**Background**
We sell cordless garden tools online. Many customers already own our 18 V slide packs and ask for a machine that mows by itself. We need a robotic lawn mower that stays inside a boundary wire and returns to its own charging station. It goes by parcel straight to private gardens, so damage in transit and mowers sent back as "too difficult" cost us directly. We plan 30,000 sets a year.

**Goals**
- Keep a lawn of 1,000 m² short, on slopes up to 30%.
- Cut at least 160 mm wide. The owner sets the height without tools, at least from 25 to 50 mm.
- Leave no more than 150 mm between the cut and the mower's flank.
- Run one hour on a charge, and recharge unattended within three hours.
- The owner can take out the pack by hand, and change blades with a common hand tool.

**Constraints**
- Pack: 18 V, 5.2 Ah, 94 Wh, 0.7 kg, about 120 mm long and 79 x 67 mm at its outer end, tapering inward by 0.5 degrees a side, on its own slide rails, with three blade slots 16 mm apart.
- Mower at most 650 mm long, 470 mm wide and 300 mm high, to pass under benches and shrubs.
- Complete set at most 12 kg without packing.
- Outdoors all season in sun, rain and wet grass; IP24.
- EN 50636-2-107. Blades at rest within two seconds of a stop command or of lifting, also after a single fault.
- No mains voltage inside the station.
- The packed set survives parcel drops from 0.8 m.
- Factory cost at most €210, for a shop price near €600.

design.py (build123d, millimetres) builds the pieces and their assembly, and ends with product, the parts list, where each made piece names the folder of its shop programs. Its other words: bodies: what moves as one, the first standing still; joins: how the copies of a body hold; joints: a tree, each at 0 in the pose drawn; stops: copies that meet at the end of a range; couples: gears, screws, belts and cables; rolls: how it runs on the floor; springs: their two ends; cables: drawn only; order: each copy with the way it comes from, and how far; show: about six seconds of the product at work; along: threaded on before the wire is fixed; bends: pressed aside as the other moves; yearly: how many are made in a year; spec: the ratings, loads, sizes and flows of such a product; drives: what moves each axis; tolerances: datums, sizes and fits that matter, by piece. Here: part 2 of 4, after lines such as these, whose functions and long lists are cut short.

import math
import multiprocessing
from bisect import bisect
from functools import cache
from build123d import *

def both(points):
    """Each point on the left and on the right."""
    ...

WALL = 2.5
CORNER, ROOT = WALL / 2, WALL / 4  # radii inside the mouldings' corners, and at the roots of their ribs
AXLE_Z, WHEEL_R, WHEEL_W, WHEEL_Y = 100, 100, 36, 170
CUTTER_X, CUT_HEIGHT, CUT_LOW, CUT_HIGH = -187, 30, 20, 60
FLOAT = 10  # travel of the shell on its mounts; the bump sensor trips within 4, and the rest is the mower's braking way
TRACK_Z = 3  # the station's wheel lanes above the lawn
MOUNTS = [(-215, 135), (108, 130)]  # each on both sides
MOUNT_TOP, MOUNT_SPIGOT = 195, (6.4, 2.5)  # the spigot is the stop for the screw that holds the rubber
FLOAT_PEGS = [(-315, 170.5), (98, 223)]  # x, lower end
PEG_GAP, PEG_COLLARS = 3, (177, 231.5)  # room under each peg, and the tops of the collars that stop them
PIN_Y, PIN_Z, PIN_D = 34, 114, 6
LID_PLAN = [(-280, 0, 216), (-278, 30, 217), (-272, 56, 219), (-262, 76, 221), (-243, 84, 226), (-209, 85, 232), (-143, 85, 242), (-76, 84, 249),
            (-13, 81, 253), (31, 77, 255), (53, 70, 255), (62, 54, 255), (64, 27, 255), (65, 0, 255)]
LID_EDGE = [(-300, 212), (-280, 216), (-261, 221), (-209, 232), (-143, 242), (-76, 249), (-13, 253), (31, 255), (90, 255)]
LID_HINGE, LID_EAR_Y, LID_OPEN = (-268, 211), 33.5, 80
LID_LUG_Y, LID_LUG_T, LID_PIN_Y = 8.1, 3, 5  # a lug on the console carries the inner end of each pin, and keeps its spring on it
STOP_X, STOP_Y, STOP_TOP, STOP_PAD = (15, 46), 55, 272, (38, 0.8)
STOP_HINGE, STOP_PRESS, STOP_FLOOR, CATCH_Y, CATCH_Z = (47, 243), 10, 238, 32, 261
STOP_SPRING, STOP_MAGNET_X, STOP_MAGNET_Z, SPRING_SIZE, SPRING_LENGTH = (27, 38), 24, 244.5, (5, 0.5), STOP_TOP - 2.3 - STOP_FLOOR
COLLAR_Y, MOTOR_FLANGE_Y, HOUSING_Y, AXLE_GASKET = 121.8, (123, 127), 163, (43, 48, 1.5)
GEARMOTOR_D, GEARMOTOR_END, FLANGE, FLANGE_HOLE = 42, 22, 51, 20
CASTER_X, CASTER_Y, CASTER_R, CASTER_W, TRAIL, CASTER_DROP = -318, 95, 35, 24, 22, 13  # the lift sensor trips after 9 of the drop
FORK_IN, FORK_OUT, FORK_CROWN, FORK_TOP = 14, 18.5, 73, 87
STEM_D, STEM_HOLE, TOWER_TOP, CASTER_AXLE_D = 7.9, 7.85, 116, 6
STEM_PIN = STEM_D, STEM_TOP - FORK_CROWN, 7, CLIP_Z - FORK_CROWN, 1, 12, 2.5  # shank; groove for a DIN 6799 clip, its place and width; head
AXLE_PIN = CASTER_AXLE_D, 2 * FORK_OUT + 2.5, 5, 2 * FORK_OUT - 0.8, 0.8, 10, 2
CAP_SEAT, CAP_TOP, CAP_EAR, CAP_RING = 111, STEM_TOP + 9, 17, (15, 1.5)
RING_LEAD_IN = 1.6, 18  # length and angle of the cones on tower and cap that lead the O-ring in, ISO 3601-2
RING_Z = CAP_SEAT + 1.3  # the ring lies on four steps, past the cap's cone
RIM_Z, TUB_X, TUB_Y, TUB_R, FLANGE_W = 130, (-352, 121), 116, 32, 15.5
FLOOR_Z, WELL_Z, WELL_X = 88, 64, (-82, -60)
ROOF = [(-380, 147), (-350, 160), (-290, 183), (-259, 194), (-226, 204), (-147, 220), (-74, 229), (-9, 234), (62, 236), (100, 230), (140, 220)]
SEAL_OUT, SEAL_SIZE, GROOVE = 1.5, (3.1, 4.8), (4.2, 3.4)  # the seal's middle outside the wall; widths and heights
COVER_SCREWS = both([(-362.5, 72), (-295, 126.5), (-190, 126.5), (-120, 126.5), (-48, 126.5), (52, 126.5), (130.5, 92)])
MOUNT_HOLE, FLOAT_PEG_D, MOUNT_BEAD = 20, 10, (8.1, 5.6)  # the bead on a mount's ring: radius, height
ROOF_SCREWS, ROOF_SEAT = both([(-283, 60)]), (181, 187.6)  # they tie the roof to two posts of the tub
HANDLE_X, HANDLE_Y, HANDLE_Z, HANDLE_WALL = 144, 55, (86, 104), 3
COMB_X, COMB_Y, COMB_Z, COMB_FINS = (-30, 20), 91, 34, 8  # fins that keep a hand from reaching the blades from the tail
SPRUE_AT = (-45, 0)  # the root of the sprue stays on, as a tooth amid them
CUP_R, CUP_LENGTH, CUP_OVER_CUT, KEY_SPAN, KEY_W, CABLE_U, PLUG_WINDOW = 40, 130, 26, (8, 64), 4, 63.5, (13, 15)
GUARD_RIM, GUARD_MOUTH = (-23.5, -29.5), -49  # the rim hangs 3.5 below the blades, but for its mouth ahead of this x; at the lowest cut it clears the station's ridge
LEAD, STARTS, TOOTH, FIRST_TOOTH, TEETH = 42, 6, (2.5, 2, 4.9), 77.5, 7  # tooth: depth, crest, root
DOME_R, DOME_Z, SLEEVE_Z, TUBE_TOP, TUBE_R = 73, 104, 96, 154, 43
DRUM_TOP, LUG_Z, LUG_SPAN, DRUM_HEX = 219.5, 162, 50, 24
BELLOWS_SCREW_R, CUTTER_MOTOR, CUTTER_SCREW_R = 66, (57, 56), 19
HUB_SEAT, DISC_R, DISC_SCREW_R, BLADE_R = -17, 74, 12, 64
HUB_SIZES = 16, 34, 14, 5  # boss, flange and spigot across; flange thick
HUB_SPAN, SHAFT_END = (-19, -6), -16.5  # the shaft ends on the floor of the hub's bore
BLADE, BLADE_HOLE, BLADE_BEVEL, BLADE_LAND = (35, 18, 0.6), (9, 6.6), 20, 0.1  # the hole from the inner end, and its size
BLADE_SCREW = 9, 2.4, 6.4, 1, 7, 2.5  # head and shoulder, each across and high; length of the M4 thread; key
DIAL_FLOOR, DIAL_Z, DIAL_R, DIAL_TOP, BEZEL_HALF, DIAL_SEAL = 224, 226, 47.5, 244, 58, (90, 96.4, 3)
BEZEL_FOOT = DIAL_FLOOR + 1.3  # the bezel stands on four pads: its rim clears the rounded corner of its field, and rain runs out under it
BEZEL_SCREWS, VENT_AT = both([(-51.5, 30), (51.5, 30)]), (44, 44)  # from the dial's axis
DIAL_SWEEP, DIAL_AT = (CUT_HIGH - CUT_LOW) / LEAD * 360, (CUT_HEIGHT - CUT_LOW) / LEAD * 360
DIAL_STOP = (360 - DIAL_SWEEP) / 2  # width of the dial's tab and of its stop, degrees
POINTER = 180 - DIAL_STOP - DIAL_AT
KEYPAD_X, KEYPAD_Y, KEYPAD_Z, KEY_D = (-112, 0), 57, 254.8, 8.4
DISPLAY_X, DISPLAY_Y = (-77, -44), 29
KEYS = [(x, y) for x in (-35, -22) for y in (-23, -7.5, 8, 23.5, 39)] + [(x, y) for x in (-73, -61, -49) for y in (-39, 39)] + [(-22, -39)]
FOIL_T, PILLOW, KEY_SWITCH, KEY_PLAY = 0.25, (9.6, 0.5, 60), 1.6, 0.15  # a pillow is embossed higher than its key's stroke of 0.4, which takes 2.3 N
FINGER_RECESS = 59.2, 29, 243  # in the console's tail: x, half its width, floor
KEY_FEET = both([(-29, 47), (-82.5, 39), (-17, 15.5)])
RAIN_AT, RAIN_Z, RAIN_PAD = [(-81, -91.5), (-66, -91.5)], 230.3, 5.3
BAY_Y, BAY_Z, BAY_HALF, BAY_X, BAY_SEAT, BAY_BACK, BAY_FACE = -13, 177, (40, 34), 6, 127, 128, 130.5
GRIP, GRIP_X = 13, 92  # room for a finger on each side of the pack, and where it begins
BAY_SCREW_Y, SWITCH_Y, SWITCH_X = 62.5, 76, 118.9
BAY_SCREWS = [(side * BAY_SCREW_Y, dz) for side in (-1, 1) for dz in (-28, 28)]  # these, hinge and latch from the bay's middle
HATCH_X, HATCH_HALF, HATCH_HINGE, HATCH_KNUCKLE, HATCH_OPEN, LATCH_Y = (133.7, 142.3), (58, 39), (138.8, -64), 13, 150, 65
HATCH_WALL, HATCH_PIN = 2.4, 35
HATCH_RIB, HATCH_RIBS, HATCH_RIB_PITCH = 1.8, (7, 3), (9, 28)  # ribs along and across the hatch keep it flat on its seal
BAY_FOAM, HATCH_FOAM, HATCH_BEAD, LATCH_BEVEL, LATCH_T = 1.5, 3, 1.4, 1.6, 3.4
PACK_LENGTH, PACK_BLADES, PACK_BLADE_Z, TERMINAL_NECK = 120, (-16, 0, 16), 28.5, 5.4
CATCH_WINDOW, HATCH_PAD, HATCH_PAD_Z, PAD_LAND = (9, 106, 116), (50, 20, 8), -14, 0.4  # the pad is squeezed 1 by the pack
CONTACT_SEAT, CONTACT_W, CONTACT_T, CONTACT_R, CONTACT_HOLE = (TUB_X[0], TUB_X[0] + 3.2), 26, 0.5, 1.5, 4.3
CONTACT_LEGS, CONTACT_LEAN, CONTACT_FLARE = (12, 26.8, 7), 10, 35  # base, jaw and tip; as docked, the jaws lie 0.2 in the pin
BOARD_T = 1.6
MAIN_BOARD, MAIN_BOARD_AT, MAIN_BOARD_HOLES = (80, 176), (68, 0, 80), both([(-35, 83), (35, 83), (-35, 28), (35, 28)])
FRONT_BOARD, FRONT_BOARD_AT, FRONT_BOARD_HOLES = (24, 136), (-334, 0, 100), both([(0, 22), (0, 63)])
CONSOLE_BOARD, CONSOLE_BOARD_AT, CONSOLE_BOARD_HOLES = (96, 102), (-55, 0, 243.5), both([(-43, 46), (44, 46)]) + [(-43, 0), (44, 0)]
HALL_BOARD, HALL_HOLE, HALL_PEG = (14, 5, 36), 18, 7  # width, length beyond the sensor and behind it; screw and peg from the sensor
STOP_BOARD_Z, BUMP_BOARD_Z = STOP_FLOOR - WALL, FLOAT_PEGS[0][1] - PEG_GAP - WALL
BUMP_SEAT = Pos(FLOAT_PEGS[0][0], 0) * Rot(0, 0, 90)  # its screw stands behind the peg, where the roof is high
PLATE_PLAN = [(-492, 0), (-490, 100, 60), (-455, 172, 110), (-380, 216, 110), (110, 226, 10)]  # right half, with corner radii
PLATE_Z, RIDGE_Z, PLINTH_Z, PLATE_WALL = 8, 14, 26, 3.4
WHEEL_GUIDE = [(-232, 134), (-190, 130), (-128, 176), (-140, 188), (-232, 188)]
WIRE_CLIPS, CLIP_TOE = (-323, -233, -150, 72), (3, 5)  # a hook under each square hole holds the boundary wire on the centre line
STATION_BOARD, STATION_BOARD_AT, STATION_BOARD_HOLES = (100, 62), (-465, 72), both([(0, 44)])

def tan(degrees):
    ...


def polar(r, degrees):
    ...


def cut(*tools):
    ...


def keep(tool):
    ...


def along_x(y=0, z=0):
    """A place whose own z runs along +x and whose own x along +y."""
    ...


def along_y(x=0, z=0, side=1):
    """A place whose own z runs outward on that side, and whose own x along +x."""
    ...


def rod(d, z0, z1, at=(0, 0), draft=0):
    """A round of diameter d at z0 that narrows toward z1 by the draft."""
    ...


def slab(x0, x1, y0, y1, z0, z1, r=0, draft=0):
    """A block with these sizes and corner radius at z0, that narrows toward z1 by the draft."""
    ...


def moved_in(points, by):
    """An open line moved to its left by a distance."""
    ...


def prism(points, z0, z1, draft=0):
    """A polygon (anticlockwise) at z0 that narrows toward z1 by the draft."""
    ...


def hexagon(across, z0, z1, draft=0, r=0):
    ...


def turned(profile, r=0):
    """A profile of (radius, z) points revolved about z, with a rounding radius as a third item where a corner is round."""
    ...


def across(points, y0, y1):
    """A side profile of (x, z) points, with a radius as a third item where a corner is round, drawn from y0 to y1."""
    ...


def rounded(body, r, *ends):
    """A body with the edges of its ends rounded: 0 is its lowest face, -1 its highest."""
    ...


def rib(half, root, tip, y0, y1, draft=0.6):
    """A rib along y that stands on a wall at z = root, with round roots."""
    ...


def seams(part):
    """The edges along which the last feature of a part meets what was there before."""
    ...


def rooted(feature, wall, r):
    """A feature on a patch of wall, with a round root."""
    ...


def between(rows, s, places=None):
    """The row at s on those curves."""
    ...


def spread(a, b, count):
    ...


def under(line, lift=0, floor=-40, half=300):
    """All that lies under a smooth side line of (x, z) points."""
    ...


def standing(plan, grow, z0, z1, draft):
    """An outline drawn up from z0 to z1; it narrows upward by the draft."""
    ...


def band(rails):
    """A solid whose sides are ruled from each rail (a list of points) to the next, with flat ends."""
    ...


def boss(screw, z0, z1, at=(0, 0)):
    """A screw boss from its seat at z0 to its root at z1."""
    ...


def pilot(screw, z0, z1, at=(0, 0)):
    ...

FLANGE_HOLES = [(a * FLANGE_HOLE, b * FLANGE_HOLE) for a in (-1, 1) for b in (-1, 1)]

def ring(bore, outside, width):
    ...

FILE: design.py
# ================================================================ casters (own z is the stem's axis)
def caster_fork_moulding():
    with BuildPart() as fork:
        add(across([(-12, FORK_CROWN + 3), (-12.5, 66), (TRAIL - 8, CASTER_R - 7, 5), (TRAIL + 9, CASTER_R - 7, 6), (TRAIL + 7, 62), (14, FORK_CROWN + 3)], -25, 25))
        keep(along_x() * prism([(-FORK_OUT + 0.8, 20), (FORK_OUT - 0.8, 20), (FORK_OUT - 0.3, 70), (FORK_OUT - 3, FORK_CROWN + 4), (-FORK_OUT + 3, FORK_CROWN + 4), (-FORK_OUT + 0.3, 70)], -20, 40))
        cut(along_x() * prism([(-FORK_IN - 0.3, 20), (FORK_IN + 0.3, 20), (FORK_IN - 0.25, FORK_CROWN - 2), (FORK_IN - 2, FORK_CROWN), (-FORK_IN + 2, FORK_CROWN), (-FORK_IN + 0.25, FORK_CROWN - 2)], -20, 40))
        add(rod(14.6, FORK_CROWN + 2, FORK_TOP, draft=1))
        cut(rod(STEM_HOLE - 0.4, FORK_CROWN, FORK_TOP, draft=1), along_y(TRAIL, CASTER_R) * rod(CASTER_AXLE_D + 0.15, -30, 30))
    return fork.part


def make_caster_fork():
    with BuildPart() as fork:
        add(caster_fork_moulding())
        cut(rod(STEM_HOLE, FORK_CROWN, FORK_TOP))
    return fork.part


def make_caster_wheel():
    half, r, bore = CASTER_W / 2, CASTER_R - 0.1, CASTER_AXLE_D / 2 + 0.12
    hub = FORK_IN - 0.3
    upper = [(r - 0.4, half, 2), (r - 3, half), (r - 3.3, 1.3), (6.2, 1.3), (5.9, hub), (bore + 0.15, hub)]
    with BuildPart() as wheel:
        add(turned([(r, 0), *upper, (bore, 0), *((p[0], -p[1], *p[2:]) for p in upper[::-1])]))
    return wheel.part


def grooved_pin(d, length, groove_d, groove_at, groove_w, head_d, head_h):
    """A headed pin that stands on z = 0, with the groove for an E-clip."""
    r, g = d / 2, groove_d / 2
    with BuildPart() as pin:
        add(turned([(0, -head_h), (head_d / 2, -head_h, 0.5), (head_d / 2, 0), (r, 0), (r, groove_at), (g, groove_at), (g, groove_at + groove_w), (r, groove_at + groove_w),
                    (r, length - 0.5), (r - 0.5, length), (0, length)]))
    return pin.part


def make_caster_stem():
    return grooved_pin(*STEM_PIN)


def make_caster_axle():
    return grooved_pin(*AXLE_PIN)


def hall_pilot(z, way=1):
    return pilot(2.9, z + way, z - way * 8.5, (0, -HALL_HOLE))


def hall_seat(z, root, way=1):
    """The boss and the locating peg for a Hall board whose face lies at z; way: 1 if the board lies above them."""
    return [boss(2.9, z, root, (0, -HALL_HOLE)) - hall_pilot(z, way), rod(2, z + way * 2, z - way * 2, (0, -HALL_PEG))]


def make_caster_cap():
    """Shuts the top of a caster's tower, and carries the board that senses its magnet."""
    with BuildPart() as cap:
        add(rod(21.6, CAP_SEAT, CAP_TOP, draft=1))
        add(slab(-CAP_EAR - 5, CAP_EAR + 5, -5, 5, CAP_SEAT, CAP_SEAT + 2.4, 4.5, 2))
        add(slab(-5, 5, -HALL_HOLE - 5, 0, CAP_SEAT, CAP_SEAT + 2.4, 4.5, 2))
        add(hall_seat(CAP_TOP, CAP_SEAT + 1))
        cut(rod(16, CAP_SEAT, CAP_TOP - 2.2, draft=1), rod(3, CAP_SEAT, CAP_TOP - 10.5, (0, -HALL_HOLE), 1))
        r, (cone, angle) = CAP_RING[0] / 2 + CAP_RING[1], RING_LEAD_IN  # seat of the O-ring, with its lead-in
        cut(turned([(0, CAP_SEAT), (r + cone * tan(angle), CAP_SEAT), (r, CAP_SEAT + cone, 1), (r, RING_Z + 2.1), (0, RING_Z + 2.1)]))
        cut(*(rod(3.3, CAP_SEAT, CAP_SEAT + 3, (side * CAP_EAR, 0)) for side in (-1, 1)))
    return cap.part


# ================================================================ chassis
def rim(out, z0, z1, draft=0):
    """The tub's outline, moved outward."""
    return slab(TUB_X[0] - out, TUB_X[1] + out, -TUB_Y - out, TUB_Y + out, z0, z1, TUB_R + out, draft)


@cache
def tub_form(depth):
    """The tub as a solid, at a depth under the skin; its corners are round on both sides of the wall."""
    (step, well), bend, top = WELL_X, CORNER + WALL - depth, RIM_Z + depth
    with BuildPart() as form:
        add(rim(-depth, top, WELL_Z - 5, 1.5))
        keep(across([(-380, top + 1), (-380, FLOOR_Z + depth), (step + depth / 2, FLOOR_Z + depth, 6 + depth), (well + depth / 2, WELL_Z + depth, 8 - depth),
                     (140, WELL_Z + depth), (140, top + 1)], -130, 130))
        fillet(seams(form), bend)
        cut(rounded(rod(2 * (DOME_R + depth) + 2, FLOOR_Z - 12, DOME_Z + depth, (CUTTER_X, 0), 2), CORNER + depth, -1))
        fillet(seams(form), bend)
    return form.part


def axle_seat(side):
    """A collar and four bosses for an axle unit, each rooted on the tub's side."""
    wall = tub_form(0) & slab(-30, 30, side * (TUB_Y - 6), side * TUB_Y, AXLE_Z - 30, RIM_Z - 2)
    rounds = [rod(AXLE_GASKET[1] + 0.2, COLLAR_Y, 114, draft=-1), *(boss(4.2, MOTOR_FLANGE_Y[0], 114, (x * 0.99, y * 0.99)) for x, y in FLANGE_HOLES)]
    return [rooted(along_y(0, AXLE_Z, side) * one, wall, CORNER) for one in rounds]


def motor_holes(side):
    """What a side core of the tub's mould forms: the motor's way in, the gasket's seat, and four blind screw holes."""
    face = MOTOR_FLANGE_Y[0] + 0.5
    holes = [rod(GEARMOTOR_D + 1, face, 109, draft=0.6) + rod(AXLE_GASKET[1] + 0.6, COLLAR_Y, face, draft=-2), *(pilot(4.2, face, 113.7, at) for at in FLANGE_HOLES)]
    return [along_y(0, AXLE_Z, side) * hole for hole in holes]


def board_bosses(at, holes, root):
    x, y, z = at
    way = math.copysign(1, z - root)
    return [boss(2.9, z, root, (x + dx, y + dy)) - pilot(2.9, z + way, root + way, (x + dx, y + dy)) for dx, dy in holes]


def handle_form(depth):
    """A ledge at the tail with a lip for the fingers: the mower is carried by its chassis."""
    (low, top), d = HANDLE_Z, depth
    with BuildPart() as form:
        add(slab(100, HANDLE_X - d, d - HANDLE_Y, HANDLE_Y - d, low - d, top + 5, 6 - d, 2))
        keep(along_x() * slab(-70, 70, 60, top - d, 90, 150, 0, 1))
        fillet(seams(form).filter_by(lambda edge: edge.center().X > 110), 1.5 * HANDLE_WALL - d)
    return form.part


def boss_web(x, y):
    """Each boss of the cover's screws stands off the wall on a web."""
    inner = (x, math.copysign(TUB_Y - 2, y)) if abs(y) > TUB_Y else (x + math.copysign(12.5, -x), y)
    (x0, x1), (y0, y1) = sorted((x, inner[0])), sorted((y, inner[1]))
    return slab(x0 - 0.9, x1 + 0.9, y0 - 0.9, y1 + 0.9, RIM_Z, RIM_Z - 15, 0, 0.5)


def post_core(at):
    return rounded(rod(14.6, FLOOR_Z, ROOF_SEAT[0] - 15, at, 3.5), CORNER, -1)


def make_tub():
    floor, dome, hub, (cone, angle) = FLOOR_Z + WALL, DOME_Z + WALL, (CUTTER_X, 0), RING_LEAD_IN
    with BuildPart() as tub:
        add(tub_form(0))
        add(rim(5.3, RIM_Z, RIM_Z - 5.6, 2) + rim(5.1, RIM_Z - 5.6, RIM_Z - 6.1, 85))  # lip for the seal's groove
        fillet(seams(tub).filter_by(lambda edge: edge.center().Z < RIM_Z - 5.7), CORNER)
        for seats in zip(axle_seat(-1), axle_seat(1)):
            add(seats)
        add([rod(8.6, RIM_Z, RIM_Z - 16.5, at, 0.6) + boss_web(*at) for at in COVER_SCREWS])
        add(handle_form(0) - handle_form(HANDLE_WALL))
        fillet(seams(tub).filter_by(lambda edge: edge.center().Z > HANDLE_Z[0] + 1), CORNER)
        fin = [(COMB_X[0] - 20, WELL_Z + 1), (COMB_X[0], COMB_Z, 6), (COMB_X[1], COMB_Z, 6), (COMB_X[1] + 20, WELL_Z + 1)]
        add([Pos(0, y) * (across(fin, -3, 3) & Rot(0, 0, 90) * rib(1, WELL_Z, COMB_Z, -60, 60)) for y in spread(-COMB_Y, COMB_Y, COMB_FINS)])
        add(rod(6.6, WELL_Z + 1, COMB_Z, SPRUE_AT, 0.7))
        fillet(seams(tub), ROOT)
        with Locations((0, -PIN_Y), (0, PIN_Y)):  # square seat of a charging contact's stud; a rib on each side keeps the contact level
            add([slab(*CONTACT_SEAT, -6, 6, PIN_Z - 6, RIM_Z - 5),
                 *(slab(CONTACT_SEAT[0] - 9, CONTACT_SEAT[1], y - 1, y + 1, RIM_Z, PIN_Z - 8, 0, 0.5) for y in (-CONTACT_W / 2 - 1.2, CONTACT_W / 2 + 1.2))])
        cut(tub_form(WALL))
        add([slab(CONTACT_SEAT[0] + 2, CONTACT_SEAT[1], y - 6, y + 6, PIN_Z - 9, PIN_Z + 6) for y in (-PIN_Y, PIN_Y)])
        add(tub_form(WALL / 2) & Compound([slab(x - 4, x + 4, a * 110.6, a * TUB_Y, WELL_Z + 1, AXLE_Z + 24.5, 0, 0.6)  # floors of the axle screws' holes
                                           for a in (-1, 1) for x in (-FLANGE_HOLE, FLANGE_HOLE)]))
        fillet(seams(tub).filter_by(lambda edge: edge.center().Z > WELL_Z + 15), ROOT)
        groove = rounded(rim(SEAL_OUT + GROOVE[0] / 2, RIM_Z, RIM_Z - GROOVE[1], 1) - rim(SEAL_OUT - GROOVE[0] / 2, RIM_Z, RIM_Z - GROOVE[1], -1), 0.5, 0)
        cut(groove, *(pilot(4.2, RIM_Z, RIM_Z - 14.5, at) for at in COVER_SCREWS), *motor_holes(-1), *motor_holes(1),
            *(along_x(y, PIN_Z) * rod(CONTACT_HOLE, *CONTACT_SEAT) for y in (-PIN_Y, PIN_Y)))
        # guide of the cutter's cup: a sleeve below the dome, a ribbed tube above it
        with Locations(hub):
            add([rod(2 * TUBE_R + 5.8, DOME_Z + 1, TUBE_TOP, draft=0.5), rod(2 * TUBE_R, DOME_Z + 1, SLEEVE_Z, draft=1)])
            fillet(seams(tub), CORNER)
            with PolarLocations(0, 6):
                add(along_x() * prism([(-0.9, dome - 1), (0.9, dome - 1), (0.55, 141), (-0.55, 141)], 44, 72) & across([(44, dome - 1), (71, dome - 1), (71, dome + 1), (44, 140)], -3, 3))
            fillet(seams(tub).filter_by(lambda edge: edge.length > 5), ROOT)
            with PolarLocations(BELLOWS_SCREW_R, 4, 45):
                add(boss(2.9, DOME_Z + 10.5, DOME_Z + 1))
                cut(pilot(2.9, DOME_Z, DOME_Z + 8.6))
            cut(rounded(rod(2 * TUBE_R, dome, TUBE_TOP + 1, draft=-0.5), CORNER, 0), rod(2 * CUP_R + 0.5, dome, SLEEVE_Z - 1, draft=-0.5))
            key_way = slab(-TUBE_R - 2, TUBE_R + 2, -KEY_W / 2 - 0.2, KEY_W / 2 + 0.2, dome + 2, SLEEVE_Z - 1, 0, -0.6)
            cut(key_way & (rod(2 * TUBE_R, dome + 2, DOME_Z) + rod(2 * TUBE_R + 4, DOME_Z, SLEEVE_Z - 1)),
                slab(-4.5, 4.5, 38, 50, dome, TUBE_TOP + 1, 0, -0.6))  # slot for the motor's lead
        with Locations(*both([(CASTER_X, CASTER_Y)])):  # caster towers, with the bosses of their caps
            add(turned([(0, floor - 1), (8, floor - 1), (7.8, TOWER_TOP - cone, 1), (7.8 - cone * tan(angle), TOWER_TOP, 0.3), (0, TOWER_TOP)]))
            fillet(seams(tub), CORNER)
            cut(turned([(0, FLOOR_Z), (5, FLOOR_Z), (5, FLOOR_Z + 7), (4.7, FLOOR_Z + 7), (4.5, DOME_Z + 1), (4.7, TOWER_TOP - 7), (5, TOWER_TOP - 7), (5, TOWER_TOP), (0, TOWER_TOP)]))
            add(board_bosses((0, 0, CAP_SEAT), [(-CAP_EAR, 0), (CAP_EAR, 0)], floor - 1))
            add([Rot(0, 0, turn) * (slab(7, reach, -1, 1, floor - 1, CAP_SEAT, 0, 0.6) + slab(7, 8.8, -0.7, 0.7, CAP_SEAT, RING_Z, 0, 1))  # ribs, with steps for the O-ring
                 for turn, reach in ((0, CAP_EAR - 2), (90, 11), (180, CAP_EAR - 2), (270, 11))])
        add(board_bosses(MAIN_BOARD_AT, MAIN_BOARD_HOLES, WELL_Z + 1.5) + board_bosses(FRONT_BOARD_AT, FRONT_BOARD_HOLES, FLOOR_Z + 0.5))
        fillet(seams(tub).filter_by(lambda edge: edge.length > 12), ROOT)
        add([rod(8, ROOF_SEAT[0], floor - 1, at, -3.5) for at in ROOF_SCREWS])  # hollow posts
        fillet(seams(tub), CORNER)
        # ribs across the floor
        add([Pos(x, 0) * rib(0.85, z, z + 7, -113, 113, 1) for x, z in ((-280, floor), (-98, floor), (-32, WELL_Z + WALL))])
        cut(*(post_core(at) for at in ROOF_SCREWS), *(pilot(3.5, ROOF_SEAT[0], ROOF_SEAT[0] - 12, at) for at in ROOF_SCREWS))
    return tub.part


def make_perimeter_seal():
    w, h = SEAL_SIZE
    with BuildPart() as seal:
        add(rim(SEAL_OUT + w / 2, 0, h))
        cut(rim(SEAL_OUT - w / 2, 0, h))
        fillet(seal.faces().sort_by(Axis.Z)[-1].edges(), 0.8)
    return seal.part


def sector(r0, r1, degrees, z0, z1, middle=0):
    return Rot(0, 0, middle - degrees / 2) * Solid.revolve(Face(Wire.make_polygon([(r0, 0, z0), (r1, 0, z0), (r1, 0, z1), (r0, 0, z1)])), degrees, Axis.Z)


def peg_wells(grow, z0=None, z1=(250, 250), draft=-0.6):
    """The shell's nose peg is free in a round well; its tail peg slides and swivels in a slot."""
    (front, _), (rear, _) = FLOAT_PEGS
    z0 = z0 or [z - PEG_GAP - grow for _, z in FLOAT_PEGS]
    reach, half = FLOAT_PEG_D / 2 + FLOAT + grow, FLOAT_PEG_D / 2 + 0.2 + grow
    return [rod(2 * reach, z0[0], z1[0], (front, 0), draft), slab(rear - reach, rear + reach, -half, half, z0[1], z1[1], half - 0.1, draft)]


def peg_drains(grow):
    return [slab(x, x + math.copysign(FLOAT + 14, x), -1.2 - grow, 1.2 + grow, z - PEG_GAP - grow, 250, 0, -1) for x, z in FLOAT_PEGS]


def roof_form(depth):
    with BuildPart() as form:
        add(rim(-depth, RIM_Z - depth, 245, 2))
        keep(under(ROOF, -depth, 100))
        fillet(seams(form), CORNER + WALL - depth)
    return form.part


def console_pocket(x0, x1, half, floor, r, depth):
    """A pocket in the console's top, grown by a depth. Inside the cover its wall runs into the top in a round."""
    d = depth
    with BuildPart() as pocket:
        add(rounded(slab(x0 - d, x1 + d, -half - d, half + d, floor - d, 270, r + d, -2), CORNER + d, 0))
        if d == WALL:
            add(slab(x0 - 9, x1 + 9, -half - 9, half + 9, 200, 272) - under(LID_EDGE, -0.17 - d, 160))
            fillet(seams(pocket), CORNER)
    return pocket.part


@cache
def cover_form(depth):
    """Roof and console as a solid, at a depth under the skin. The console's outer edges stay square: the lid rests on them."""
    d, field, (recess_x, recess_half, recess_floor) = depth, BEZEL_HALF + 0.4, FINGER_RECESS
    keypad = slab(KEYPAD_X[0] + d, KEYPAD_X[1] - d, -KEYPAD_Y + d, KEYPAD_Y - d, KEYPAD_Z - d, 238, 7 - d, -4)
    with BuildPart() as form:
        add(standing(LID_PLAN, -0.6 - d, 170, 275, 2))
        keep(under(LID_EDGE, -0.2 - d, 160))
        cut(across([(-300, 197 - d), (LID_HINGE[0] + 5 + d, 197 - d, CORNER + d), (LID_HINGE[0] + 7.5 + d, 240), (-300, 240)], -100, 100))  # room for the lid's front edge
        if d == WALL:
            fillet(form.edges().filter_by(lambda edge: edge.bounding_box().min.Z > 190), CORNER)
        add(roof_form(d))
        fillet(seams(form), CORNER + d)
        cut(console_pocket(CUTTER_X - field, CUTTER_X + field, field, DIAL_FLOOR, 14, d), console_pocket(STOP_X[0] - 7, STOP_X[1] + 9.5, STOP_Y + 1.5, STOP_FLOOR, 4, d))
        add(rounded(keypad, CORNER, -1) if d == WALL else keypad)
        if not d:
            fillet(seams(form), CORNER)
        cut(slab(STOP_X[1], 80, -2 - d, 2 + d, STOP_FLOOR - d, 270, 0, -2))  # drain of the stop bar's pocket
        cut(rounded(slab(recess_x - d, 80, -recess_half - d, recess_half + d, recess_floor - d, 270, 2 + d, -2), CORNER + d, 0))
        cut(*(rounded(well, CORNER + d, 0) for well in peg_wells(d)), peg_drains(d)[1])
        if d == WALL:
            fillet(seams(form).filter_by(lambda edge: edge.center().X < 0), CORNER)
    return form.part


def hinge_holes(side):
    """What the side cores of the cover's mould form."""
    return [along_y(*LID_HINGE, side) * rod(2.95, LID_PIN_Y, LID_EAR_Y + 7), along_y(*STOP_HINGE, side) * rod(2.95, STOP_Y - 1, 76)]


def tail_holes():
    return [along_x(BAY_Y, BAY_Z) * bay_section(3.1, BAY_BACK, 112, 1, GRIP),
            along_x(SWITCH_Y, BAY_Z) * (slab(-6.5, 6.5, -9.65, 9.65, SWITCH_X + 1, 112, 0, 0.5) + slab(-8, 8, -11, 11, SWITCH_X, BAY_SEAT + 1, 0, -3)),
            *(along_x(BAY_Y, BAY_Z) * pilot(3.5, BAY_BACK + 0.5, 120, at) for at in BAY_SCREWS)]

def make_cover():
    top, (hx, hz), under_pocket = RIM_Z + WALL, LID_HINGE, STOP_FLOOR - WALL
    with BuildPart() as cover:
        add(cover_form(0))
        add(rim(FLANGE_W, RIM_Z, top, 2))
        fillet(seams(cover).filter_by(lambda edge: edge.center().Z > RIM_Z + 1), CORNER)
        add([rod(MOUNT_HOLE + 11, RIM_Z, top, at, 2) for at in both(MOUNTS)])
        add(peg_wells(WALL + 0.2, [z - PEG_GAP - 2 for _, z in FLOAT_PEGS], PEG_COLLARS, 0.6))
        with Locations(along_x(BAY_Y, BAY_Z)):  # collar for the battery bay's gasket; the bay stops on four bosses and two ribs
            add(bay_section(5.6, BAY_SEAT, 117, -1, GRIP))
            fillet(seams(cover), CORNER)
            add([boss(3.5, BAY_BACK, 117, at) for at in BAY_SCREWS])
            add([slab(side * (BAY_SCREW_Y - 3.7), side * (BAY_SCREW_Y + 4), -0.9, 0.9, BAY_BACK, 117, 0, -1) for side in (-1, 1)])
        cut(cover_form(WALL), *tail_holes(), *(rod(4.6, RIM_Z, top, at) for at in COVER_SCREWS), *(rod(MOUNT_HOLE, RIM_Z, top, at) for at in both(MOUNTS)))
        add([across([(hx - 4, 195.5), (hx + 7, 195.5), (hx + 7, hz + 3.4), (hx - 3.5, hz + 3.4, 3.3)], y - 2, y + 2) & slab(hx - 9, hx + 9, y - LID_LUG_T / 2, y + LID_LUG_T / 2, 195, 216, 0, 0.5)
             for _, y in both([(hx, LID_LUG_Y), (hx, LID_EAR_Y - 3), (hx, LID_EAR_Y + 3)])])  # lugs for the lid's springs, and forks of its hinge
        fillet(seams(cover).filter_by(lambda edge: edge.length > 5), ROOT)
        # pegs for the stop springs, and a solid rib round each pin of the stop bar, so that its hole doesn't open the chassis
        console = standing(LID_PLAN, -0.6 - WALL / 2, 230, 260, 2)
        add([*(rod(3.8, STOP_FLOOR + 3, STOP_FLOOR - 1, at, -2) for at in both([STOP_SPRING])),
             *(slab(STOP_HINGE[0] - 2.7, STOP_HINGE[0] + 2.7, side * (STOP_Y + 3), side * 80, STOP_FLOOR + 2, 253.5, 0, -0.6) & console for side in (-1, 1))])
        with Locations((CUTTER_X, 0)):  # seat of the dial: the bezel's bosses, the groove of its seal, and its stop
            r = DIAL_SEAL[0] / 2
            add([boss(2.9, DIAL_FLOOR - 9.8, DIAL_FLOOR - 1, at) + rod(6.4, BEZEL_FOOT, DIAL_FLOOR - 1, at, -2) for at in BEZEL_SCREWS])
            fillet(seams(cover).filter_by(lambda edge: edge.center().Z < DIAL_FLOOR - 1), ROOT)
            add([*(rod(2 * (r + a), DIAL_FLOOR - 1, DIAL_FLOOR + 1.4) - rod(2 * (r + b), DIAL_FLOOR - 1, DIAL_FLOOR + 1.4) for a, b in ((-0.3, -1.7), (4.9, 3.5))),
                 sector(DIAL_R + 4, DIAL_R + 7, DIAL_STOP, DIAL_FLOOR - 1, DIAL_Z + 1.6, 180),
                 rod(7, DIAL_FLOOR - 1, DIAL_FLOOR + 1.4, VENT_AT)])  # the chassis breathes here, through a membrane under the bezel
            cut(rod(4, DIAL_FLOOR - 3, DIAL_FLOOR + 2, VENT_AT), rod(DRUM_HEX + 8, DIAL_FLOOR - 3, DIAL_FLOOR), *(pilot(2.9, BEZEL_FOOT, BEZEL_FOOT - 8.5, at) for at in BEZEL_SCREWS))
        cut(slab(*DISPLAY_X, -DISPLAY_Y, DISPLAY_Y, KEYPAD_Z - 3, KEYPAD_Z), *(rod(KEY_D + 0.4, KEYPAD_Z - 3, KEYPAD_Z, at) for at in KEYS), *hinge_holes(-1), *hinge_holes(1))
        x, y, z = CONSOLE_BOARD_AT
        seats = [(x + dx, y + dy) for dx, dy in CONSOLE_BOARD_HOLES]
        add([*(boss(2.9, z + BOARD_T, KEYPAD_Z - 1, at) for at in seats), *(rod(10, *ROOF_SEAT, at) for at in ROOF_SCREWS), *(rod(9.6, RAIN_Z, RAIN_Z - RAIN_PAD, at) for at in RAIN_AT)])
        fillet(seams(cover).filter_by(lambda edge: edge.center().Z > z), ROOT)
        # seats of the Hall boards for bump and stop
        add([*(BUMP_SEAT * one for one in hall_seat(BUMP_BOARD_Z, between(ROOF, FLOAT_PEGS[0][0] + HALL_HOLE)[1] - 1.5, -1)),
             Pos(STOP_MAGNET_X, 0) * hall_seat(under_pocket, STOP_FLOOR + 8, -1)[1], boss(2.9, STOP_FLOOR + 7.8, STOP_FLOOR - 1, (STOP_MAGNET_X, -HALL_HOLE))])
        cut(*(pilot(2.9, z, z + BOARD_T + 8.4, at) for at in seats), *(rod(3.9, *ROOF_SEAT, at) for at in ROOF_SCREWS), *(rod(4.1, RAIN_Z - RAIN_PAD - 1, RAIN_Z + 1, at) for at in RAIN_AT),
            BUMP_SEAT * hall_pilot(BUMP_BOARD_Z, -1), pilot(2.9, under_pocket, under_pocket + 8.5, (STOP_MAGNET_X, -HALL_HOLE)),
            *(rounded(well, CORNER, 0) for well in peg_wells(0)), *peg_drains(0))
    return cover.part


def make_shell_mount():
    """Stands on the cover's flange, whose underside is at z = 0. In 70 Shore A it gives 1.4 N/mm sideways."""
    r, top, (bead_r, bead_z) = MOUNT_HOLE / 2, MOUNT_TOP - RIM_Z, MOUNT_BEAD
    with BuildPart() as mount:
        add(turned([(r - 2.5, -2.5), (r + 0.5, -2.5), (r + 2, -0.6), (r + 2, 0), (r, 0), (r, WALL), (r + 3, WALL), (r + 3, 4.5), (r + 2, 6), (8.5, top, 1),
                    (MOUNT_SPIGOT[0] / 2, top), (MOUNT_SPIGOT[0] / 2, top - 3), (6.2, top - 3), (r - 2.7, bead_z + 2.5), (bead_r, bead_z), (r - 2.5, bead_z - 0.6)]))
    return mount.part


def make_mount_ring():
    """Snaps into a mount's foot. Its flange is wider than the cover's hole, so the foot can't be pulled out."""
    r, (bead_r, bead_z) = MOUNT_HOLE / 2, MOUNT_BEAD
    with BuildPart() as plug:
        add(turned([(6.35, -4.3), (r + 2, -4.3), (r + 1.95, -2.5), (r - 2.4, -2.5), (r - 2.4, bead_z - 0.5), (bead_r, bead_z), (r - 2.7, bead_z + 2.2), (6.2, bead_z + 2.2)]))
    return plug.part


# ================================================================ console
def dial_form(depth):
    spoke = slab(10 + depth, DIAL_R - 1 - depth, -10.5 + depth, 10.5 - depth, DIAL_Z + 1 - depth, DIAL_TOP - 1.5 - depth, 4.5 if depth else 3, 10)
    with BuildPart() as form:
        add(rod(46 - 2.4 * depth, DIAL_Z + 3 - depth, DIAL_TOP - 4 - depth, draft=33))  # collar of the hub
        with PolarLocations(0, 3):
            add(rounded(spoke, CORNER, -1) if depth else spoke)
        add(rod(2 * DIAL_R - 3 * depth, DIAL_Z - depth, DIAL_Z + 4 - depth, draft=1))
        if not depth:
            fillet(seams(form), CORNER)
    return form.part


def make_dial_seal():
    return ring(*DIAL_SEAL)


def make_dial():
    with BuildPart() as dial:
        add(dial_form(0))
        add(rod(2 * DIAL_R + 6, DIAL_Z, DIAL_Z + 2))
        add(sector(DIAL_R, DIAL_R + 7, DIAL_STOP, DIAL_Z, DIAL_Z + 2))
        add(turned([(0, DIAL_Z), (16, DIAL_Z), (15.7, DIAL_TOP, 1.5), (0, DIAL_TOP)]))
        cut(dial_form(2.3) - hexagon(DRUM_HEX + 5, DIAL_TOP, DIAL_Z - 3, 0.6))
        cut(rounded(hexagon(DRUM_HEX + 0.3, DIAL_Z, DIAL_TOP - 2.3, 0.5, 2), CORNER, -1))
        cut(prism([(29, -3.5), (37, 0), (29, 3.5)], DIAL_TOP - 1.9, DIAL_TOP))  # pointer
    return dial.part


def make_bezel():
    top, half = DIAL_Z + 4.5, BEZEL_HALF
    with BuildPart() as bezel:
        add(slab(-half, half, -half, half, BEZEL_FOOT, top, 14, 2))
        cut(slab(-half + 2.2, half - 2.2, -half + 2.2, half - 2.2, BEZEL_FOOT, DIAL_Z + 2.05, 11.8, 2))
        for at in BEZEL_SCREWS:
            add(rod(9.4, BEZEL_FOOT, top - 1, at, -1))
            cut(rod(6.2, BEZEL_FOOT + 2.2, top, at, -1), rod(3.3, BEZEL_FOOT, top, at))
        cut(rod(2 * DIAL_R + 0.4, BEZEL_FOOT, top))
        with PolarLocations(0, 9, 180 - DIAL_STOP, -DIAL_SWEEP, endpoint=True):  # a tick for each 5 mm of height
            cut(slab(DIAL_R + 3, DIAL_R + 7, -0.6, 0.6, top - 0.3, top))
    return bezel.part


def foil_blank():
    return slab(KEYPAD_X[0] + 12, KEYPAD_X[1] - 8, -KEYPAD_Y + 5, KEYPAD_Y - 5, 0, FOIL_T, 0.5)  # trimmed with square corners


def foil_pillows(z):
    d, high, draft = PILLOW
    return [rod(d + 2 * high * tan(draft), z, z + high, at, draft) for at in KEYS]


def make_keypad_foil():
    """One closed film over keys and display, embossed to a pillow over each key, so that it rolls and needn't stretch."""
    with BuildPart() as foil:
        add([foil_blank(), *foil_pillows(FOIL_T)])
        cut(*foil_pillows(0))
    return foil.part


def make_key_mat():
    """z = 0 is the underside of the console's top."""
    board = CONSOLE_BOARD_AT[2] + BOARD_T - (KEYPAD_Z - WALL)
    tip, top = board + KEY_SWITCH + KEY_PLAY, WALL + PILLOW[1]  # each key reaches from its switch into its pillow
    with BuildPart() as mat:
        add(slab(-86, -14.5, -49.5, 49.5, -1, 0, 3))
        cut(slab(-90, DISPLAY_X[1] + 3.3, -DISPLAY_Y - 3.8, DISPLAY_Y + 3.8, -1, 0, 2))
        with Locations(*KEYS):
            add(turned([(0, tip), (2.6, tip), (3, -1), (KEY_D / 2, -1), (KEY_D / 2 - 0.1, top, 0.6), (0, top)]))
        add([rod(3, board, -0.5, at, -3) for at in KEY_FEET])
    return mat.part


def make_display():
    """Stands on the console board."""
    high = KEYPAD_Z - WALL - CONSOLE_BOARD_AT[2] - BOARD_T
    with BuildPart() as display:
        add(slab(DISPLAY_X[0] - 5, DISPLAY_X[1] + 3, -DISPLAY_Y - 3, DISPLAY_Y + 3, 0, high))
        add(slab(DISPLAY_X[0] + 0.2, DISPLAY_X[1] - 0.2, -DISPLAY_Y + 0.2, DISPLAY_Y - 0.2, high, high + WALL - 0.1))
    return display.part


# ================================================================ battery bay (own z along the mower's x, own x along its y)
def bay_section(out, z0, z1, draft=0.5, wider=0):
    w, h = BAY_HALF[0] + wider + out, BAY_HALF[1] + out
    return slab(-w, w, -h, h, z0, z1, 3 + out, draft)


def bay_form(out):
    """The pack's room and the wider mouth, grown by a distance."""
    return bay_section(out, BAY_FACE, BAY_X - out) + bay_section(out, BAY_FACE, GRIP_X - out, wider=GRIP)


def foam_frame(inner, outer, thickness):
    with BuildPart() as frame:
        add(bay_section(outer, 0, thickness, 0, GRIP))
        cut(bay_section(inner, 0, thickness, 0, GRIP))
    return frame.part


def hatch_pin_hole(d):
    return Plane((HATCH_HINGE[1], 0, HATCH_HINGE[0]), z_dir=(0, 1, 0)) * rod(d, -20, 20)


def knuckle(y0, y1, root, reach):
    """A lug round the hatch's pin, joined to a face at root."""
    z, x = HATCH_HINGE
    return across([(x - 3.6, root), (x + reach, root), (x + reach, z + 3.2, 0.5), (x - 3.4, z + 3.2, 3)], y0 - 1, y1 + 1) & slab(x - 9, x + 20, y0, y1, root, z + 4, 0, 0.6)


def catch_window():
    half, x0, x1 = CATCH_WINDOW
    return along_y() * slab(-half, half, -x1, -x0, BAY_HALF[1] - 1, BAY_HALF[1] + 6, 1, -2)


def make_battery_bay():
    with BuildPart() as bay:
        add(bay_form(WALL))
        add(slab(-BAY_SCREW_Y - 7.5, BAY_SCREW_Y + 7.5, -BAY_HALF[1] - 7, BAY_HALF[1] + 7, BAY_BACK, BAY_FACE, 7, 2))
        top = BAY_FACE + HATCH_BEAD  # a bead sinks into the hatch's foam
        add(bay_section(3.3, top, BAY_FACE - 0.5, -2, GRIP) - bay_section(1.8, top, BAY_FACE - 0.5, 2, GRIP))
        cut(bay_form(0), catch_window(), *(rod(3.9, BAY_BACK, BAY_FACE, at) for at in BAY_SCREWS))
        for side in (-1, 1):
            add(slab(side * 27.5 - 1.9, side * 27.5 + 1.9, BAY_HALF[1] - 7.5, BAY_HALF[1] + 3, BAY_X - 1, BAY_FACE - 8, 0, 0.5) & bay_section(1, BAY_FACE, BAY_X - 1))
            add(knuckle(*sorted((side * (HATCH_KNUCKLE + 0.25), side * (HATCH_KNUCKLE + 3.25))), BAY_FACE - 1, 3.5))
        cut(hatch_pin_hole(2.95), *(slab(y - 0.4, y + 0.4, PACK_BLADE_Z - TERMINAL_NECK / 2, PACK_BLADE_Z + TERMINAL_NECK / 2, BAY_X - 3, BAY_X) for y in PACK_BLADES))
        add(rod(9, HATCH_X[1] - 0.2, BAY_FACE - 1, (LATCH_Y, 0), -1))  # post of the latch
        add(rod(6.6, HATCH_X[1] - 1, HATCH_X[1] + LATCH_T + 0.05, (LATCH_Y, 0)))
        cut(pilot(3.5, HATCH_X[1] + LATCH_T + 0.1, BAY_FACE + 1, (LATCH_Y, 0)))
    return bay.part


def make_bay_gasket():
    return foam_frame(WALL + 0.1, 5.6, BAY_FOAM)


def make_hatch():
    (z0, z1), (w, h) = HATCH_X, HATCH_HALF
    with BuildPart() as hatch:
        add(slab(-w, w, -h, h, z0, z1, 6, 2))
        cut(rounded(slab(-w + 2.6, w - 2.6, -h + 2.6, h - 2.6, z0 + HATCH_WALL, z1, 3.5, -2), CORNER, 0))
        for turn, reach, count, pitch in zip((90, 0), (w - 1, h - 1), HATCH_RIBS, HATCH_RIB_PITCH):
            web = rib(HATCH_RIB / 2, z0 + HATCH_WALL, z1, -reach, reach)
            with Locations(Rot(0, 0, turn)), GridLocations(pitch, 0, count, 1):
                add(web)
        add(Pos(0, HATCH_PAD_Z) * slab(-HATCH_PAD[0] / 2 - 1, HATCH_PAD[0] / 2 + 1, -HATCH_PAD[1] / 2 - 1, HATCH_PAD[1] / 2 + 1, z0, z0 - PAD_LAND, 4, 20))  # land for the pad
        for side in (-1, 1):
            add(knuckle(*sorted((side * (HATCH_KNUCKLE - 5), side * HATCH_KNUCKLE)), z0, 7.5) & slab(-80, 0, -20, 20, z0, z1))
        cut(hatch_pin_hole(3.25))
    return hatch.part


def make_hatch_seal():
    """Soft closed-cell EPDM, ASTM D1056 grade 2A1."""
    return foam_frame(0.3, 4.8, HATCH_FOAM)


def make_hatch_pad():
    """Presses the pack home on its terminals."""
    w, h, t = HATCH_PAD
    with BuildPart() as pad:
        add(slab(-w / 2, w / 2, -h / 2, h / 2, 0, t, 3))
    return pad.part


def make_hatch_latch():
    """A turn button: its tongue holds the hatch; half a turn frees it, within 10 degrees either way."""
    with BuildPart() as latch:
        add([slab(-15, 0, -6.2, 6.2, LATCH_BEVEL, z, 5, draft) for z, draft in ((LATCH_T, 2), (0, 62))])  # the bevel underneath draws the hatch in
        add([rod(13, LATCH_BEVEL, z, draft=1) for z in (0, 9)])
        add(slab(-1.8, 1.8, -28, 28, LATCH_BEVEL, 11.7, 1.5, 1.5))
        cut(rod(6.85, 0, LATCH_T), rod(9.3, LATCH_T, 12, draft=-1))
    return latch.part


def make_battery():
    (w, h), end = BAY_HALF, BAY_X + 0.3
    with BuildPart() as pack:
        add(slab(-w + 0.4, w - 0.4, -h + 0.25, h - 8.5, end + PACK_LENGTH, end, 6, 0.5))
        add(slab(-25.3, 25.3, 0, h - 0.5, end + PACK_LENGTH - 2, end, 2, 0.5) + slab(-25.3, 25.3, 0, h - 3, end, end + 40, 2))
        add(slab(-16, 16, 4, 22, end + PACK_LENGTH, end + PACK_LENGTH + 3, 4, 5))  # release button
        cut(*(slab(y - 0.42, y + 0.42, PACK_BLADE_Z - 3.3, h, end, end + 18) for y in PACK_BLADES))
    return pack.part


def terminal(lugs):
    """Flat; x = 0 is the bay's end wall, from inside. A 4.8 push-on tab, a neck in the wall, and the blade, whose shoulders take the pack's push."""
    half = [(-11, 1.8), (-10.2, 2.4), *lugs, (0, TERMINAL_NECK / 2), (0, 3.2), (12.5, 3.2), (14, 1.7)]
    with BuildPart() as blade:
        add(prism([(x, -y) for x, y in half] + half[::-1], 0, 0.8))
        cut(rod(1.6, 0, 1, (-7.6, 0)))
    return blade.part


def terminal_blank():
    return terminal([(-WALL - 1.5, 2.4), (-WALL - 1.5, TERMINAL_NECK / 2)])


def make_battery_terminal():
    """The end of its neck is staked over behind the wall."""
    return terminal([(-WALL - 0.6, 2.4), (-WALL - 0.6, 3.15), (-WALL, 3.15), (-WALL, TERMINAL_NECK / 2)])


def make_charging_contact():
    """Two jaws that grip a charging pin from above and below; it stands on z = 0, on its stud."""
    (base, jaw, tip), r, t = CONTACT_LEGS, CONTACT_R, CONTACT_T
    with BuildPart() as contact:
        with BuildSketch(Plane.XZ):
            with BuildLine():
                a = Line((0, t / 2), (base / 2, t / 2))
                b = JernArc(a @ 1, a % 1, r + t / 2, 90 + CONTACT_LEAN)
                c = Line(b @ 1, b @ 1 + (b % 1) * jaw)
                d = JernArc(c @ 1, c % 1, r + t / 2, -CONTACT_LEAN - CONTACT_FLARE)
                Line(d @ 1, d @ 1 + (d % 1) * tip)
            trace(line_width=t)
        extrude(amount=CONTACT_W / 2, both=True)
        mirror(about=Plane.YZ)
        cut(rod(CONTACT_HOLE, 0, t))
    return contact.part


# ================================================================ boards (bare; own z = 0 is the underside)
def board(size, holes, d=3.2):
    with BuildPart() as plate:
        add(slab(-size[0] / 2, size[0] / 2, -size[1] / 2, size[1] / 2, 0, BOARD_T, 2))
        cut(*(rod(d, 0, BOARD_T, at) for at in holes))
    return plate.part


def make_main_board():
    return board(MAIN_BOARD, MAIN_BOARD_HOLES)


def make_front_board():
    return board(FRONT_BOARD, FRONT_BOARD_HOLES)


def make_console_board():
    return board(CONSOLE_BOARD, CONSOLE_BOARD_HOLES)


def make_station_board():
    return board(STATION_BOARD, [(y, z) for z, y in STATION_BOARD_HOLES])


def make_hall_board():
    width, ahead, behind = HALL_BOARD
    with BuildPart() as plate:
        add(slab(-width / 2, width / 2, -behind, ahead, 0, BOARD_T, 2))
        cut(rod(3.2, 0, BOARD_T, (0, -HALL_HOLE)), rod(2.2, 0, BOARD_T, (0, -HALL_PEG)))
    return plate.part


# ================================================================ cutter (own z = 0 is the cup's underside)
def helical(section, a0, a1):
    """A section of (radius, z) points, carried from one angle to the other on the height thread's right-hand helix; z holds midway."""
    return band([[(*polar(r, a), z + LEAD * (a - (a0 + a1) / 2) / 360) for a in spread(a0, a1, 13)] for r, z in section])


def tooth(root_r, way, z):
    """The thread's section, sunk 1 into the wall at root_r; way: 1 outward, -1 inward."""
    depth, crest, root = TOOTH
    sunk = root / 2 + (root - crest) / 2 / depth
    return [(root_r - way, z - sunk), (root_r + way * depth, z - crest / 2), (root_r + way * depth, z + crest / 2), (root_r - way, z + sunk)]


def plug_window(grow=0):
    """The motor's plugs pass it."""
    w, h = (size / 2 + grow for size in PLUG_WINDOW)
    return along_y(0, CABLE_U) * slab(-w, w, -h, h, 30, 45, 2)


def make_motor_cup():
    with BuildPart() as cup:
        add(turned([(12.6, 0), (CUP_R, 0, 1), (CUP_R, CUP_LENGTH), (CUP_R - 2, CUP_LENGTH), (CUP_R - 3.1, 3, 1.5), (12.6, 3)]))
        # six starts, left open at the mould's parting
        turn = helical(tooth(CUP_R, 1, FIRST_TOOTH), 10, 170) & along_y() * slab(-37.3, 37.3, -150, 0, 10, 50, 0, 1)
        with PolarLocations(0, 2), Locations(*((0, 0, k * LEAD / STARTS) for k in range(TEETH))):
            add(turn)
        split(bisect_by=Plane.XY.offset(CUP_LENGTH), keep=Keep.BOTTOM)
        with PolarLocations(0, 2):
            add(slab(CUP_R - 1, TUBE_R - 0.5, -KEY_W / 2, KEY_W / 2, *KEY_SPAN))
        cut(plug_window())
        with PolarLocations(CUTTER_SCREW_R, 4, 45):
            Hole(2.25)
    return cup.part


def lug_angle():
    """Where a lug of the drum stands when the cup's thread hangs on it at the height that is set."""
    pitch, gap = LEAD / STARTS, (TOOTH[1] + TOOTH[2]) / 2 - 0.1
    return 90 + (LUG_Z + gap - CUT_HEIGHT - CUP_OVER_CUT - FIRST_TOOTH) % pitch * 360 / LEAD


def lug_window():
    """The room above a lug of the drum, through which the mould reaches it."""
    section = [(30, 0, LUG_Z - 3), (TUBE_R + 0.25, 0, LUG_Z - 3), (TUBE_R + 1, 0, DRUM_TOP + 1), (29, 0, DRUM_TOP + 1)]
    wedge = prism([(0, 0), polar(60, -LUG_SPAN / 2 - 1), polar(60, LUG_SPAN / 2 + 1)], LUG_Z - 4, DRUM_TOP + 2, -3)
    return Rot(0, 0, -45) * Solid.revolve(Face(Wire.make_polygon(section)), 90, Axis.Z) & wedge


def make_height_drum():
    """Own z is the mower's; own x lies under the dial's pointer."""
    r, ceiling = TUBE_R + 0.3, DRUM_TOP - WALL
    with BuildPart() as drum:
        add(turned([(r, TUBE_TOP), (r + 2.5, TUBE_TOP), (r + 2.6, TUBE_TOP - 1.5), (r + 4.6, TUBE_TOP - 1.5), (r + 4.4, TUBE_TOP + 1.5), (r + 2.9, TUBE_TOP + 3), (r + 2.1, DRUM_TOP, 1),
                    (0, DRUM_TOP), (0, ceiling), (r - 0.65, ceiling, CORNER)]))
        with PolarLocations(0, 24):
            add(slab(r + 1.2, r + 4.2, -1, 1, TUBE_TOP + 1, DRUM_TOP - 8, 0, 0.5))
        add(rounded(hexagon(DRUM_HEX, DRUM_TOP - 1, DIAL_TOP - 5, 0.5, 2), 1, -1))
        fillet(seams(drum), CORNER)
        add(rod(40, DRUM_TOP - 1, DIAL_FLOOR - WALL - 0.3) - rod(36.4, DRUM_TOP - 1, DIAL_FLOOR))  # thrust ring under the cover
        cut(rounded(hexagon(DRUM_HEX - 4.6, ceiling, DIAL_TOP - 7.3, 0.5, 2), CORNER, -1))
        with PolarLocations(0, 3, lug_angle() - POINTER):  # three lugs
            cut(lug_window())
            add(helical(tooth(r - 0.5, -1, LUG_Z), -LUG_SPAN / 2, LUG_SPAN / 2))
    return drum.part


def bellows_line():
    """The middle of its wall, as it stands at the height that is set."""
    top = DOME_Z - CUT_HEIGHT - CUP_OVER_CUT
    folds = [(47 + 6.5 * (k % 2), z) for k, z in enumerate(spread(5, top - 5, 7))]
    return [(33, -0.75), (42, -0.75), *folds, (47, top - 0.75), (61, top - 0.75)]


def make_bellows():
    top, t, line = DOME_Z - CUT_HEIGHT - CUP_OVER_CUT, 1.2, bellows_line()
    with BuildPart() as bellows:
        add(turned(moved_in(line, -t / 2) + moved_in(line, t / 2)[::-1]))
        add([rod(2 * 41, -1.5, 0) - rod(66, -1.5, 0), rod(122, top - 1.5, top) - rod(96, top - 1.5, top)])
    return bellows.part


def make_bellows_ring():
    """z = 0 lies against the tub's dome."""
    with BuildPart() as clamp:
        add(turned([(55.5, -1.25), (55.4, -3.7), (70.9, -3.7), (71, 0), (62, 0), (62, -1.25)]))
        with PolarLocations(BELLOWS_SCREW_R, 4, 45):
            Hole(1.65)
    return clamp.part


def make_felt_ring():
    return ring(7.4, 16, 4)


def guard_mouth():
    """Grass comes in here unbent."""
    high, low = GUARD_RIM
    return across([(-130, low - 1), (GUARD_MOUTH + 10, low - 1), (GUARD_MOUTH, high), (-130, high)], -130, 130)


def make_guard():
    low = GUARD_RIM[1]
    skin = [(32, 0), (32.3, -1.25), (62, -1.25), (94, -12, CORNER + WALL), (97.9, -21, CORNER + WALL), (98.1, low)]
    with BuildPart() as guard:
        add(turned([(4.5, -2), (8, -2), (8.05, 0), *skin, (95.8, low), (95.5, -21.5, CORNER), (92, -14, 2 * CORNER), (61.5, -3.75), (31, -3.75), (29.5, -2.5), (10.6, -2.5), (10.3, -4.2), (4.5, -4.2)]))
        cut(guard_mouth())
        with PolarLocations(CUTTER_SCREW_R, 4, 45):
            Hole(2.25)
    return guard.part


def make_cutter_motor():
    (d, length), face = CUTTER_MOTOR, 3
    with BuildPart() as motor:
        add(turned([(4.05, 1), (12.5, 1), (12.5, face), (d / 2, face), (d / 2, face + length, 3), (0, face + length), (0, 30.3), (12.2, 30.3), (12.2, 9.9), (4.05, 9.9)]))
        with PolarLocations(CUTTER_SCREW_R, 4, 45):
            cut(rod(4, face, face + 9))
    return motor.part


def make_cutter_rotor():
    with BuildPart() as rotor:
        add([rod(24, 10, 30.2), rod(8, SHAFT_END, 10)])
        cut(slab(3, 5, -5, 5, SHAFT_END, HUB_SPAN[1] + 0.8), rod(4, SHAFT_END, SHAFT_END + 9))
    return rotor.part


def hub_bore(z0, z1):
    """Fits the motor's 8 mm shaft with its flat."""
    return rod(8.1, z0, z1) - slab(3.05, 5, -5, 5, z0, z1)


def hub_blank():
    boss_d, flange_d, spigot_d, flange_h = HUB_SIZES
    with BuildPart() as hub:
        add([rod(boss_d, HUB_SEAT, HUB_SPAN[1]), rod(flange_d, HUB_SEAT, HUB_SEAT + flange_h), rod(spigot_d, HUB_SPAN[0], HUB_SEAT)])
        cut(hub_bore(SHAFT_END, HUB_SPAN[1]), rod(4.3, *HUB_SPAN))
    return hub.part


def make_cutter_hub():
    with BuildPart() as hub:
        add(hub_blank())
        with PolarLocations(DISC_SCREW_R, 3):
            Hole(2)
    return hub.part


def make_blade_disc():
    low = 1 - CUP_OVER_CUT
    underside = [(7.05, HUB_SEAT - WALL), (21, HUB_SEAT - WALL), (30, HUB_SEAT + 1), (36, HUB_SEAT + 1), (54, low), (DISC_R, low)]
    with BuildPart() as disc:
        add(turned(underside + [(DISC_R - 0.15, low + 6), (DISC_R - 2, low + 6), (DISC_R - 2.15, low + WALL)] + moved_in(underside, WALL)[-2::-1]))
        with PolarLocations(DISC_SCREW_R, 3):
            Hole(2.25)
        with PolarLocations(BLADE_R, 3):
            add(rod(10, low + 7, low + 1, draft=-1))
            cut(rod(5, low, low + 7))
    return disc.part


def blade_blank():
    (length, width, t), (inner, hole) = BLADE, BLADE_HOLE
    with BuildPart() as blank:
        with BuildSketch(), Locations((length / 2 - inner, 0)):
            RectangleRounded(length, width, 0.5)
        extrude(amount=t)
        Hole(hole / 2)
    return blank.part


def make_blade():
    (_, width, t), land = BLADE, BLADE_LAND
    with BuildPart() as blade:
        add(blade_blank())
        with PolarLocations(0, 2):  # both long edges are ground
            cut(along_x() * prism([(width / 2, land), (width / 2, t), (width / 2 - (t - land) / tan(BLADE_BEVEL), t)], -30, 30))
    return blade.part


def make_blade_screw():
    """z = 0 is the shoulder's seat; the thread points to +z."""
    head_d, head_h, shoulder_d, shoulder_h, length, key = BLADE_SCREW
    top = -shoulder_h - head_h
    with BuildPart() as screw:
        add(turned([(0, top), (head_d / 2, top, 0.8), (head_d / 2, -shoulder_h), (shoulder_d / 2, -shoulder_h), (shoulder_d / 2, 0), (1.6, 0), (1.6, 0.8), (2, 0.8),
                    (2, length - 0.4), (1.6, length), (0, length)]))
        cut(hexagon(key, top, top + 1.9))
    return screw.part


# ================================================================ charging station
def plate_outline(z, less):
    with BuildSketch(Plane.XY.offset(z)) as plan:
        half = [(p[0], p[1]) for p in PLATE_PLAN[1:]]
        corners = [(x, -y) for x, y in half] + half[::-1]
        corners = moved_in([corners[-1], *corners, corners[0]], less)[1:-1]
        with BuildLine():
            Polyline(corners, close=True)
        make_face()
        for at, r in zip(corners, [p[2] for p in PLATE_PLAN[1:] + PLATE_PLAN[:0:-1]]):
            fillet(plan.vertices().sort_by_distance((*at, 0))[0], max(r - less, 3))
    return plan.sketch.face().outer_wire()


@cache
def plate_form(depth):
    """The plate's solid body, at a depth under its skin."""
    shift = 0.4 * depth  # of its sloping steps
    with BuildPart() as form:
        add(Solid.make_loft([plate_outline(*step) for step in ((-depth, depth), (3 - 0.8 * depth, depth + 0.2), (PLATE_Z - depth, 20 + shift))], ruled=True))
        for side in (-1, 1):  # lanes for the casters, and the wheel grids
            cut(slab(-362 - shift, 140, side * (CASTER_Y - 22 - shift), side * (CASTER_Y + 22 + shift), TRACK_Z - depth, 12, 15, -45))
            cut(slab(-98 - shift, 140, side * (CASTER_Y - 10), side * (203 + shift), TRACK_Z - depth, 12, 8, -30))
            guide = [(x, side * y) for x, y in WHEEL_GUIDE][::side]
            add(prism(moved_in([guide[-1], *guide, guide[0]], shift)[1:-1], 5 - depth, 13 - depth, 25))
        add(slab(-420, 109 - shift, -70 + shift, 70 - shift, 1 - depth, RIDGE_Z - depth, 8, 30))
        add(slab(-489 + depth, -383 - depth, -119 + depth, 119 - depth, 2 - depth, PLINTH_Z - depth, 22 - depth, 10))
    return form.part


def clip_holes():
    return [slab(x - 3.2, x + 3.2, -3.2, 3.2, CLIP_TOE[1], 20, 0.8, -3) for x in WIRE_CLIPS]


def wire_notches():
    """The boundary wire passes the rim at both ends of the centre line."""
    return [slab(x - 9, x + 9, -2.6, 2.6, -1, 3.4, 0, 5) for x in (PLATE_PLAN[1][0], PLATE_PLAN[-1][0] - 3)]


def plate_slot(x, width, y0, y1):
    """Grass and rain pass it; it widens upward."""
    with BuildPart() as slot:
        with BuildSketch(Plane.XY.offset(-1)), Locations((x, (y0 + y1) / 2)):
            RectangleRounded(width, abs(y1 - y0), width / 2 - 0.5)
        extrude(amount=21)
        draft(slot.faces().sort_by(Axis.Z)[1:-1], Plane.XY.offset(-1), -3)
    return slot.part
